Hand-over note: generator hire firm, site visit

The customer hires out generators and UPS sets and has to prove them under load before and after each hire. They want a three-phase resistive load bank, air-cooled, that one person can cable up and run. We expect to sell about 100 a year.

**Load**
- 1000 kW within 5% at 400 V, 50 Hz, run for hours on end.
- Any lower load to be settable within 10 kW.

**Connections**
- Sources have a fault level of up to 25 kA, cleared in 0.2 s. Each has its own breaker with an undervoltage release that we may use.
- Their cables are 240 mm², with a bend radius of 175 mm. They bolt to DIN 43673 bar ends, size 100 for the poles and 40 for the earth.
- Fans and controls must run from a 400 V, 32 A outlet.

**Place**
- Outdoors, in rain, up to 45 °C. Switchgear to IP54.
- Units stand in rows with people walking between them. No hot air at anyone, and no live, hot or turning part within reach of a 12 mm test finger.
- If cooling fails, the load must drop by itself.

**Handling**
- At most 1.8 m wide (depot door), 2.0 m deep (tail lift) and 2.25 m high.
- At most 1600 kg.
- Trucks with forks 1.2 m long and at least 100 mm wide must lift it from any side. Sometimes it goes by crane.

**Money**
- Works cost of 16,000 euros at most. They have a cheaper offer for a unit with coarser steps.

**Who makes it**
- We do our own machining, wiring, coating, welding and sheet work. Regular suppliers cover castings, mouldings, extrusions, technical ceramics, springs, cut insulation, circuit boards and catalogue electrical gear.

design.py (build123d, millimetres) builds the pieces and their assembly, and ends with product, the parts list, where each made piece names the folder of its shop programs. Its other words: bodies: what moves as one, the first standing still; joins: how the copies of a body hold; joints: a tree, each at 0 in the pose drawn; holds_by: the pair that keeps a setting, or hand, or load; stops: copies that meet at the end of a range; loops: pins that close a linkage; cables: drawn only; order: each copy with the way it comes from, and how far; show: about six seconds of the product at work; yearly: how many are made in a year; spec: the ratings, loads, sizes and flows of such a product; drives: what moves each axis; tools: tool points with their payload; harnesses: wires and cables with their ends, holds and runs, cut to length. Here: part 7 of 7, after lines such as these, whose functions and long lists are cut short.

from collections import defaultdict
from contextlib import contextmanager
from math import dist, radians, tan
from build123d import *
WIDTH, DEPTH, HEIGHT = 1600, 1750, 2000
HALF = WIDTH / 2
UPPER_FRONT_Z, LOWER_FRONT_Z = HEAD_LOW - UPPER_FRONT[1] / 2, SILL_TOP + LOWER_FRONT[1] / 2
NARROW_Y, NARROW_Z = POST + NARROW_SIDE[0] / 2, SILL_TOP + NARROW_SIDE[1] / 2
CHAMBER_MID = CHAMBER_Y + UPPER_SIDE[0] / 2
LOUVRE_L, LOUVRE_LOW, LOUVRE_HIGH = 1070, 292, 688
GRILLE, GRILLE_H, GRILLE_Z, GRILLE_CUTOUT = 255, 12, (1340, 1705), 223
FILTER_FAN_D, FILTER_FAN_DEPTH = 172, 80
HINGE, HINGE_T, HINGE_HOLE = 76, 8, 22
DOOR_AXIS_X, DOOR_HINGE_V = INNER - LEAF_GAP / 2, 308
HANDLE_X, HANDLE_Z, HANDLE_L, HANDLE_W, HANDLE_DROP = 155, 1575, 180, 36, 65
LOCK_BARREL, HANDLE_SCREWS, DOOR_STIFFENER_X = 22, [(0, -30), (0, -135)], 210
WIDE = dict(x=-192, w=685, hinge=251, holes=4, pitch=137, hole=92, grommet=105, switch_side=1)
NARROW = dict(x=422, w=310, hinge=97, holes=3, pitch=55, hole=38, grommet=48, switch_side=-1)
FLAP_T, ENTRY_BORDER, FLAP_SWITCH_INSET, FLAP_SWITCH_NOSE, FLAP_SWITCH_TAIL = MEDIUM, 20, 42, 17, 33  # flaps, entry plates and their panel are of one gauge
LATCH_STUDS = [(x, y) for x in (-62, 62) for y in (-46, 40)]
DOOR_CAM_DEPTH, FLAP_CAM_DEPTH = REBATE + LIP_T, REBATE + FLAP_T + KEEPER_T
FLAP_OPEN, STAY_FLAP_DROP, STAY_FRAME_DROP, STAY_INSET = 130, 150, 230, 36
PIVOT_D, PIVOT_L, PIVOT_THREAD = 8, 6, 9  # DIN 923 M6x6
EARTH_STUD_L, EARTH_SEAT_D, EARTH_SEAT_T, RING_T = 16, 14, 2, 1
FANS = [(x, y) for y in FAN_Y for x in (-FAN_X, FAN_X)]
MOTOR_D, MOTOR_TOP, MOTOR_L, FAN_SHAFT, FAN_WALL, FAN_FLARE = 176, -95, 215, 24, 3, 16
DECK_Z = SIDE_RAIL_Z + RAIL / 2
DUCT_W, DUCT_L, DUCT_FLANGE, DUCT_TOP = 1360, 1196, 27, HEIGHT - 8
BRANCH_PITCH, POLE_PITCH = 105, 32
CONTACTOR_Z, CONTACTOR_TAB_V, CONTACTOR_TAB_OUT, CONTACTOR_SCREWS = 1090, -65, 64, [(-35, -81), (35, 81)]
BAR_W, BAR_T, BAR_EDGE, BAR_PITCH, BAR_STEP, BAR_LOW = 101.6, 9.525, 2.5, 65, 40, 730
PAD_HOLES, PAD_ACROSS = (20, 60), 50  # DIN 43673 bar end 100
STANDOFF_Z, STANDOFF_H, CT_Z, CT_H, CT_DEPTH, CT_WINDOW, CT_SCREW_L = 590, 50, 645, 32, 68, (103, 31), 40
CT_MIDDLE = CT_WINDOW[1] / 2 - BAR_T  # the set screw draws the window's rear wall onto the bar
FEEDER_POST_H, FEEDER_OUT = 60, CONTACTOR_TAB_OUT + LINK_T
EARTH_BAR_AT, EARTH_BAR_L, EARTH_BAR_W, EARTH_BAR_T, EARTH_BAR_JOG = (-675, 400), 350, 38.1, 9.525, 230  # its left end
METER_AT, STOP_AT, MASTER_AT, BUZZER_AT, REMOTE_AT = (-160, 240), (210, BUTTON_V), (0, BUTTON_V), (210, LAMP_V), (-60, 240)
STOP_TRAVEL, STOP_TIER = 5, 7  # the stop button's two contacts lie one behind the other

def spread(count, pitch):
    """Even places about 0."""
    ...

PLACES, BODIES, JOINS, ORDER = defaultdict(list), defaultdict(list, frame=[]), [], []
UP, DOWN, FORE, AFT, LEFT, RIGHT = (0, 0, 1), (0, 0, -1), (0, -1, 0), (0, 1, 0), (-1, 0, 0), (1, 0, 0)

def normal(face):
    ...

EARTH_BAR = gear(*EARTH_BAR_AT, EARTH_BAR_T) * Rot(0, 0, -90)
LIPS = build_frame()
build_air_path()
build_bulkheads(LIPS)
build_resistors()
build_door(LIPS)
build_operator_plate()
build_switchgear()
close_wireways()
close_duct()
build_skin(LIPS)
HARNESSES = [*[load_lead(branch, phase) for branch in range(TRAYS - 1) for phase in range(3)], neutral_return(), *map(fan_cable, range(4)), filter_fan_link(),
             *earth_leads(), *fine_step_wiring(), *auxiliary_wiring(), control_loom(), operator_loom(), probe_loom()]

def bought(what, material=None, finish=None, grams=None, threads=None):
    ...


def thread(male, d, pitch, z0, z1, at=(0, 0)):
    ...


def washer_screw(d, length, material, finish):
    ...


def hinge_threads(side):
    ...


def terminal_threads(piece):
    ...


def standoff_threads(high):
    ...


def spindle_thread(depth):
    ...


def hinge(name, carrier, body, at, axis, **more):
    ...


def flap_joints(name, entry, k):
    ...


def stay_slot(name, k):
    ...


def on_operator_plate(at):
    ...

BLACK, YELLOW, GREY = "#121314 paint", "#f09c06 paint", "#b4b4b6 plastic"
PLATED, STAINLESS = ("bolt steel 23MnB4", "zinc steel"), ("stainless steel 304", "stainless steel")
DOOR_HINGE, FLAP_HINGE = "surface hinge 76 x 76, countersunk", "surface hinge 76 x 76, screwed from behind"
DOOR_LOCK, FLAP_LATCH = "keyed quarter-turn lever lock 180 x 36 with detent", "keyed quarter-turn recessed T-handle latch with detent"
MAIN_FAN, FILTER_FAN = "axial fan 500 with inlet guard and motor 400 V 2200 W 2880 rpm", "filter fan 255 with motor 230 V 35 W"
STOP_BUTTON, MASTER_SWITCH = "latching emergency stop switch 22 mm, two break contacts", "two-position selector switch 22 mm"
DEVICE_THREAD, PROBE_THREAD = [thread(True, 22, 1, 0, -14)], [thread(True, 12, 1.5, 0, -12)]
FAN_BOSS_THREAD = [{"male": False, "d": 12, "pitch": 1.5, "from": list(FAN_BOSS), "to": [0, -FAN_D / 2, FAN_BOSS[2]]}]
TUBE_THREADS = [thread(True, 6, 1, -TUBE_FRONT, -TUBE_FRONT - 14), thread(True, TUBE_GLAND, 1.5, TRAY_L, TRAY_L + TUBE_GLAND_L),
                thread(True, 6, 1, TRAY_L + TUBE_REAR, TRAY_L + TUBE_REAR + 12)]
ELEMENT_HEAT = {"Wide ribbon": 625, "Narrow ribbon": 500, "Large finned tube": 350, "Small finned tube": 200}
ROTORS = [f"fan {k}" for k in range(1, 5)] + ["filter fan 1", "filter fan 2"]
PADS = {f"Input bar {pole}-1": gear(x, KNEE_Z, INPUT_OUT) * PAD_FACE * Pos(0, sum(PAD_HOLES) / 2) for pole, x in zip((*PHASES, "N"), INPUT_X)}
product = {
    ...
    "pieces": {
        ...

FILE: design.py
        "Flap hinge base": bought(FLAP_HINGE, "zinc", "#74767a paint", threads=hinge_threads(1)),
        "Flap hinge wing": bought(FLAP_HINGE, "zinc", "#74767a paint", threads=hinge_threads(-1)),
        "Door lock body": bought(DOOR_LOCK, "zinc", "chrome", 190, [thread(False, 5, 0.8, 0, 6.7, at) for at in HANDLE_SCREWS]),
        "Door handle": bought(DOOR_LOCK, "zinc", "#55585e paint", 150, spindle_thread(DOOR_CAM_DEPTH)),
        "Latch dish": bought(FLAP_LATCH, *STAINLESS, 330, [thread(True, 4, 0.7, 0, -9, at) for at in LATCH_STUDS]),
        "Latch handle": bought(FLAP_LATCH, "stainless steel 304", "chrome", 120, spindle_thread(FLAP_CAM_DEPTH)),
        "Vent plug": bought("barbed blanking plug for a 10 hole", "LDPE", "grey plastic"),
        "Filter fan housing": bought(FILTER_FAN, "ABS V0", GREY, 1100),
        "Filter fan rotor": bought(FILTER_FAN, "PA6-GF30", "black plastic", 350),
        "Exit filter frame": bought("exit filter frame 255, cutout 223", "ABS V0", GREY, 160),
        "Filter mat": bought("filter mat G3 216 x 216 x 15", "felt", "#8c8c90 plastic", 15),
        "Filter grille": bought("louvred filter grille 255 x 255", "ABS V0", GREY, 180),
        "Fan case": bought(MAIN_FAN, "mild steel S235", "dark grey paint", 44000, FAN_BOSS_THREAD),
        "Fan impeller": bought(MAIN_FAN, "aluminium A356", "aluminium", 6000),
        "Large finned tube": bought("finned tubular heating element 230 V 3330 W, 12.7 x 1200", *STAINLESS, 1150, TUBE_THREADS),
        "Small finned tube": bought("finned tubular heating element 230 V 1670 W, 12.7 x 1200", *STAINLESS, 1150, TUBE_THREADS),
        "Fuse 200 A": bought("fast fuse 690 V 200 A, DIN 43653 size 000", "ceramic steatite", "white plastic", 130),
        "Fuse 100 A": bought("fast fuse 690 V 100 A, DIN 43653 size 000", "ceramic steatite", "white plastic", 130),
        "Step contactor": bought("contactor 3-pole 200 A AC-1, electronic coil 230 V", "PA6-GF30 V0", "light grey plastic", 1750,
                                 [thread(False, 8, 1.25, CONTACTOR_TAB_OUT, CONTACTOR_TAB_OUT - 7, (u, CONTACTOR_TAB_V)) for u in spread(3, POLE_PITCH)]),
        "Current transformer": bought("current transformer 1500/5 A class 0.5, window 103 x 31", "PC V0", "black plastic", 800,
                                      [thread(False, 5, 0.8, CT_MIDDLE + CT_WINDOW[1] / 2, CT_MIDDLE + CT_DEPTH / 2)]),
        "Standoff insulator": bought("busbar standoff 50 mm, M8 inserts", "BMC", "#a02820 plastic", 130, standoff_threads(STANDOFF_H)),
        "Feeder standoff": bought("slim busbar standoff 60 mm, M8 inserts", "BMC", "#a02820 plastic", 70, standoff_threads(FEEDER_POST_H)),
        "DIN rail": bought("DIN rail EN 60715 35 x 7.5, 280 long", "steel DC01", "zinc steel"),
        "Short DIN rail": bought("DIN rail EN 60715 35 x 7.5, 200 long", "steel DC01", "zinc steel"),
        "Step comb bar": bought("insulated three-phase comb busbar 80 A, 15 pins at 17.8, with feed terminals", "PC-ABS V0", "light grey plastic", 260),
        "Fan comb bar": bought("insulated three-phase comb busbar 63 A, 12 pins at 15, with feed terminals", "PC-ABS V0", "light grey plastic", 140),
        "Control terminal block": bought("rail terminal block 14-way 2.5 mm2, bridged 3 + 4 + 3 earthed + 2 + 2", "PA6 V0", "grey plastic", 130),
        "Small contactor": bought("contactor 3-pole 45 A AC-1, coil 230 V", "PA6-GF30 V0", "light grey plastic", 350),
        "Breaker 10 A": bought("circuit breaker 3-pole B10", "PA6-GF30 V0", "light grey plastic", 360, terminal_threads("Breaker 10 A")),
        "Breaker 40 A": bought("circuit breaker 3-pole B40", "PA6-GF30 V0", "light grey plastic", 360, terminal_threads("Breaker 40 A")),
        "Auxiliary breaker": bought("isolating circuit breaker 3-pole D25", "PA6-GF30 V0", "light grey plastic", 360),
        "Primary breaker": bought("circuit breaker 2-pole D4", "PA6-GF30 V0", "light grey plastic", 240),
        "Control breaker": bought("circuit breaker 2-pole D2", "PA6-GF30 V0", "light grey plastic", 240),
        "Motor breaker": bought("protective breaker with overload release 4 to 6.3 A and auxiliary contact", "PA6-GF30 V0", "light grey plastic", 290, terminal_threads("Motor breaker")),
        "Power supply": bought("rail power supply 230 V to 24 V 60 W", "PA6-GF30 V0", "light grey plastic", 330),
        "Voltage relay": bought("three-phase voltage relay 400 V, opens on overvoltage or a lost phase, shut while the bars are dead", "PA6-GF30 V0", "light grey plastic", 150),
        "Safety relay": bought("safety relay 24 V with two make contacts and monitored reset", "PA6-GF30 V0", "yellow plastic", 190),
        "Trip relay": bought("current monitoring relay 3 to 500 mA AC or DC, isolated input, 24 V supply, one make contact", "PA6-GF30 V0", "light grey plastic", 130),
        "Terminal block": bought("rail terminal block 5-way 10 mm2, the fifth earthed", "PA6 V0", "grey plastic", 110),
        "Fan terminal block": bought("rail terminal block 16-way 4 mm2, every fourth earthed", "PA6 V0", "grey plastic", 190),
        "Trip terminal block": bought("rail terminal block 2-way 2.5 mm2", "PA6 V0", "orange plastic", 20),
        "Remote port": bought("RJ45 panel socket 22 mm with screw terminals", "PC V0", "black plastic", 30, DEVICE_THREAD),
        "Control transformer": bought("control transformer 400 to 230 V 630 VA, 2 kVA for pull-in", "electrical steel M400-50A", "dark grey paint", 8000),
        **dict.fromkeys(("Wire duct", "Operator riser duct"), bought("self-adhesive slotted wire duct 40 x 60, 490 long", "PVC", "grey plastic")),
        "Gear riser duct": bought("slotted wire duct 40 x 60, 490 long", "PVC", "grey plastic"),
        "Short wire duct": bought("slotted wire duct 40 x 60, 210 long", "PVC", "grey plastic"),
        "Duct lid": bought("snap-on lid for a 40 wire duct, 490 long", "PVC", "grey plastic"),
        "Short duct lid": bought("snap-on lid for a 40 wire duct, 210 long", "PVC", "grey plastic"),
        "Tie mount": bought("self-adhesive cable tie mount 28 x 28", "PA6 V0", "white plastic"),
        "Intake thermostat": bought("stem thermostat, opens at 52 C", *STAINLESS, 120, PROBE_THREAD),
        "Exhaust thermostat": bought("stem thermostat, thermal cut-out at 146 C", *STAINLESS, 120, PROBE_THREAD),
        "Exhaust thermocouple": bought("thermocouple type K, stem 6 x 250", *STAINLESS, 110, PROBE_THREAD),
        "Airflow switch": bought("air pressure switch 20 to 200 Pa with pitot stem and spring terminals, opens under 80 Pa", *STAINLESS, 180, PROBE_THREAD),
        "Flap switch": bought("inductive safety switch M12 24 V with series input, range 4 mm", "brass C360", "chrome", 35, [thread(True, 12, 1, FLAP_SWITCH_NOSE, -25)]),
        "Step switch": bought("latching lit push button 22 mm 24 V", "PC V0", "green plastic", 30, DEVICE_THREAD),
        "Push button": bought("push button 22 mm", "PC V0", "black plastic", 30, DEVICE_THREAD),
        "Pilot lamp": bought("LED pilot lamp 22 mm 24 V 0.5 W", "PC V0", "orange plastic", 20, DEVICE_THREAD),
        "Buzzer": bought("buzzer 22 mm 24 V 0.5 W", "PC V0", "black plastic", 20, DEVICE_THREAD),
        "Stop button body": bought(STOP_BUTTON, "PC V0", "yellow plastic", 40, DEVICE_THREAD),
        "Stop mushroom": bought(STOP_BUTTON, "PC V0", "red plastic", 15),
        "Master switch body": bought(MASTER_SWITCH, "PC V0", "chrome", 35, DEVICE_THREAD),
        "Master knob": bought(MASTER_SWITCH, "PC V0", "black plastic", 7),
        "Power meter": bought("three-phase power meter 96 x 96 class 0.5, 230 V 5 W", "PC V0", "black plastic", 380),
        "Device nut": bought("lock nut M22x1", "brass C360", "chrome", threads=[thread(False, 22, 1, 0, 4)]),
        "Bar screw M8": washer_screw(8, 12, *PLATED),
        "Bar screw M8 medium": washer_screw(8, 16, *PLATED),
        "Bar screw M8 long": washer_screw(8, 20, *PLATED),
        "Bar bolt M10": washer_screw(10, 35, *PLATED),
        "Bond screw": washer_screw(10, 20, *PLATED),
        "Cam screw": washer_screw(5, 10, *PLATED),
        "Lock screw M6": washer_screw(6, 16, *STAINLESS),
        "Lock screw M6 short": washer_screw(6, 10, *STAINLESS),
        "Lock screw M6 long": washer_screw(6, 20, *PLATED),
        "Fan screw": washer_screw(8, 16, *STAINLESS),
        "Pivot screw": bought("shoulder screw DIN 923 M6x6 with locking patch", *STAINLESS, threads=[thread(True, 6, 1, 0, -PIVOT_THREAD)]),
        "Bar nut M10": bought("flange nut ISO 4161 M10", *PLATED, threads=[thread(False, 10, 1.5, 0, 10)]),
        "Panel screw": bought("serrated flanged button screw ISO 7380-2 M6x12 with sealing patch", *STAINLESS, threads=[thread(True, 6, 1, 0, -12)]),
        "Screw M5": bought("ISO7380 M5x12 with locking patch", *PLATED),
        "Screw M5 short": bought("ISO7380 M5x8 with locking patch", *PLATED),
        "Screw M4": bought("ISO7380 M4x8 with locking patch", *PLATED),
        "Hinge screw": bought("ISO10642 M6x20 with locking patch", *STAINLESS),
        "Cap screw M8": bought("ISO4762 M8x20 with locking patch", *PLATED),
        "Earth bolt": bought("ISO4017 M12x30", *STAINLESS),
        "Earth washer": bought("ISO7089 M12", *STAINLESS),
        "Thick washer": bought("thick washer DIN 7349 M8, 21 x 4", "mild steel S235", "zinc steel"),
        "Duct screw": washer_screw(6, 12, *STAINLESS),  # fitted with anti-seize paste
        "Board screw": bought("ISO7045 M3x6 with locking patch"),
        "Board standoff": bought("STANDOFF M3x12"),
        "Set screw": bought("ISO4026 M5x40 with locking patch", *PLATED),
        "Terminal screw": bought("ISO4026 M4x16", *PLATED),
        "Clinch nut": bought("CLINCH M6", "stainless steel 17-4PH", "stainless steel"),  # harder than the 304 that it is pressed into
        "Clinch nut M4": bought("CLINCH M4", *STAINLESS),
        "Nut M4": bought("ISO10511 M4", *STAINLESS),
        "Nut M6": bought("hexagon nut M6 with captive conical washer", *STAINLESS, threads=[thread(False, 6, 1, 1.5, 6.7)]),
        "Nut M8": bought("ISO4032 M8"),
        "Terminal nut": bought("nickel-plated brass hexagon nut M10 with captive conical washer", "brass C360", "chrome", threads=[thread(False, 10, 1.5, 2.5, 10.9)]),
        "Earth stud": bought("flanged earthing weld stud ISO 13918 M6x16", *STAINLESS, threads=[thread(True, 6, 1, EARTH_SEAT_T, EARTH_STUD_L)]),
        "Panel pin": bought("unthreaded weld stud ISO 13918 UD 10x30", "cold-heading steel C10C", YELLOW),
        "Earth nut": bought("serrated flange nut DIN 6923 M6", *STAINLESS, threads=[thread(False, 6, 1, 0, 6)]),
        "Weld nut": bought("hexagon weld nut DIN 929 M12", "cold-heading steel C10C", BLACK, threads=[thread(False, 12, 1.75, 0, 10)]),
        "Probe nut": bought("hexagon weld nut DIN 929 M12x1.5", *STAINLESS, threads=[thread(False, 12, 1.5, 0, 10)]),
        "Weld nut M8": bought("hexagon weld nut DIN 929 M8", "cold-heading steel C10C", BLACK, threads=[thread(False, 8, 1.25, 0, 6.5)]),
        "Sensor nut": bought("ISO4035 M12x1"),
        "Tube nut": bought("ISO4035 M16x1.5", *STAINLESS),
    },
    "bodies": BODIES,
    # "weld" is a MIG seam or a spot, plug, projection or stud weld; "solder" is silver brazing by torch; "press" is clinching; "glue" is adhesive backing, or silicone under the FKM seals
    "joins": JOINS,
    "joints": [
        hinge("door", "frame", "door", [DOOR_AXIS_X, -HINGE_T, UPPER_FRONT_Z], UP, range=[0, 180], after={"door handle": 90}, holds_by="hand"),
        hinge("door handle", "door", "door handle", [HANDLE_X, 0, HANDLE_Z], FORE, range=[0, 90], holds_by=["Door handle-1", "Door lock body-1"]),
        *flap_joints("wide", WIDE, 1),
        *flap_joints("narrow", NARROW, 2),
        *[hinge(f"fan {k}", "frame", f"impeller {k}", [x, y, DECK_Z + MOTOR_TOP], UP) for k, (x, y) in enumerate(FANS, 1)],
        *[hinge(f"filter fan {k}", "frame", f"filter rotor {k}", [HALF + 20 - FILTER_FAN_DEPTH, NARROW_Y, z], LEFT) for k, z in enumerate(GRILLE_Z, 1)],
        hinge("master switch", "frame", "master switch", on_operator_plate(MASTER_AT), AFT, range=[0, 90], holds_by=["Master knob-1", "Master switch body-1"]),
        {"name": "stop button", "type": "slide", "on": "frame", "moves": "stop button", "at": on_operator_plate(STOP_AT), "axis": AFT, "range": [0, STOP_TRAVEL],
         "holds_by": ["Stop mushroom-1", "Stop button body-1"]},
    ],
    "stops": [
        {"joint": "door", "at": 180, "between": ["Door hinge wing-1", "Door hinge base-1"]},
        {"joint": "wide flap", "at": FLAP_OPEN, "between": ["Flap stay-1", "Pivot screw-2"]},
        {"joint": "narrow flap", "at": FLAP_OPEN, "between": ["Flap stay-2", "Pivot screw-4"]},
    ],
    "loops": [stay_slot("wide", 1), stay_slot("narrow", 2)],  # at the slot's end the stay leaves this line, and drops over the pin by its notch
    "drives": [
        *[{"joint": f"fan {k}", "by": [f"Fan case-{k}", f"Fan impeller-{k}"], "rated": 7.3, "peak": 17, "speed": 2880 * 6, "brake": False} for k in range(1, 5)],
        *[{"joint": f"filter fan {k}", "by": [f"Filter fan housing-{k}", f"Filter fan rotor-{k}"], "rated": 0.07, "peak": 0.1, "speed": 2650 * 6, "brake": False} for k in (1, 2)],
    ],
    "tools": [{"on": copy, "at": tuple(at.position), "payload_kg": 5} for copy, at in PADS.items()],
    # Supplies and what they feed:
    # - Source under test, 400 V 1443 A, on the input bars: phase bars, 200 A fuses, step contactors 1 to 9 and 3 x 50 mm2 to each 100 kW tray (144 A);
    #   100 A fuses, contactor 10 and 3 x 25 mm2 to the 50 kW tray; 100 A fuses and 25 mm2 to a comb on two B40 and two B10 breakers, small contactors 1 to 4,
    #   and 6 and 1.5 mm2 to the finned tubes (29 and 7 A); a B10 breaker and 1.5 mm2 to meter and voltage relay; 25 mm2 from the tubes' star strip to bar N.
    # - The source's earth, 240 mm2, on the earth bar: bolted to the gear plate, with 95 mm2 to the terminal panel and to the front sill, which is welded to the skid and its earth bolts.
    # - Auxiliary supply, 400 V 20 A, on the terminal block: D25 breaker, 6 mm2, small contactor 5 (dropped by the stop button), four motor breakers and 4 x 1.5 mm2 to each fan (4.6 A).
    # - Control transformer, 230 V 2.7 A, loaded with 1.3 A, between a D4 and a D2 breaker: filter fans, meter, power supply and, through safety relay, trip relay and step board, the coils; 0.75 mm2.
    # - Power supply, 24 V 2.5 A: step board, switches, lamps, buzzer and trip relay, and the safety relay's chain of stop button, three exhaust thermostats, voltage relay,
    #   motor breakers, four airflow switches, intake thermostat and flap switches; 0.5 mm2.
    # - The source's own control supply, on the trip terminal block: a dry contact of the safety relay, and the trip relay's input; 0.75 mm2.
    "cables": [],
    "harnesses": HARNESSES,
    "order": ORDER,
    "show": [
        {"move": {"wide latch": 90, "narrow latch": 90}, "seconds": 0.5},
        {"move": {"wide flap": FLAP_OPEN, "narrow flap": FLAP_OPEN, "door handle": 90}, "seconds": 1.2},
        {"move": {"wide flap": 0, "narrow flap": 0, "door": 120}, "seconds": 1.4},
        {"move": {"wide latch": 0, "narrow latch": 0}, "seconds": 0.4},
        {"move": {name: 720 for name in ROTORS}, "seconds": 1, "steady": True},
        {"move": {"master switch": 90, **{name: 1080 for name in ROTORS}}, "seconds": 0.5, "steady": True},
        {"move": {name: 1800 for name in ROTORS}, "seconds": 1, "steady": True},
        {"move": {"stop button": STOP_TRAVEL, **{name: 2160 for name in ROTORS}}, "seconds": 0.5, "steady": True},
    ],
    "spec": {
        "size": [WIDTH + 2 * GRILLE_H, DEPTH + 20, HEIGHT],
        "grams": 1300000,
        "volts": 400, "amps": 1443, "hz": 50, "watts": 1000000, "watts_lost": 1000000, "cooling": "AF",
        "ka": 25,  # the fault that bars and supports are sized for; the source's own breaker clears it
        "ip": 54,  # only the switch compartment; the resistor chamber is open to the air above and drained below
        "hot": {f"{piece}-{k + 1}": degrees for piece, degrees in ELEMENT_HEAT.items() for k in range(len(PLACES[piece]))},
        "flows": [{"of": "air", "bar": 0.005, "in": [HALF - 100, CHAMBER_MID, (LOUVRE_LOW + LOUVRE_HIGH) / 2], "out": [FANS[1][0], CHAMBER_MID, DUCT_TOP - 30]}],
        "mates": [*[[copy, "bar end 100", tuple(at.position), normal(at)] for copy, at in PADS.items()],
                  ["Earth bar-1", "bar end 40", tuple((EARTH_BAR * Pos(0, EARTH_BAR_L - sum(PAD_HOLES) / 2, BAR_PITCH)).position), FORE], ["DIN rail-3", "DIN rail"],
                  ["Operator plate-1", "cutout 96", on_operator_plate(METER_AT), FORE], ["Operator plate-1", "22 mm hole", on_operator_plate(STOP_AT), FORE]],
        "swap": {"pull": AFT, "grip": "Rear tray beam-1", "release": "screws", "live": False, "tools": True},
    },
}
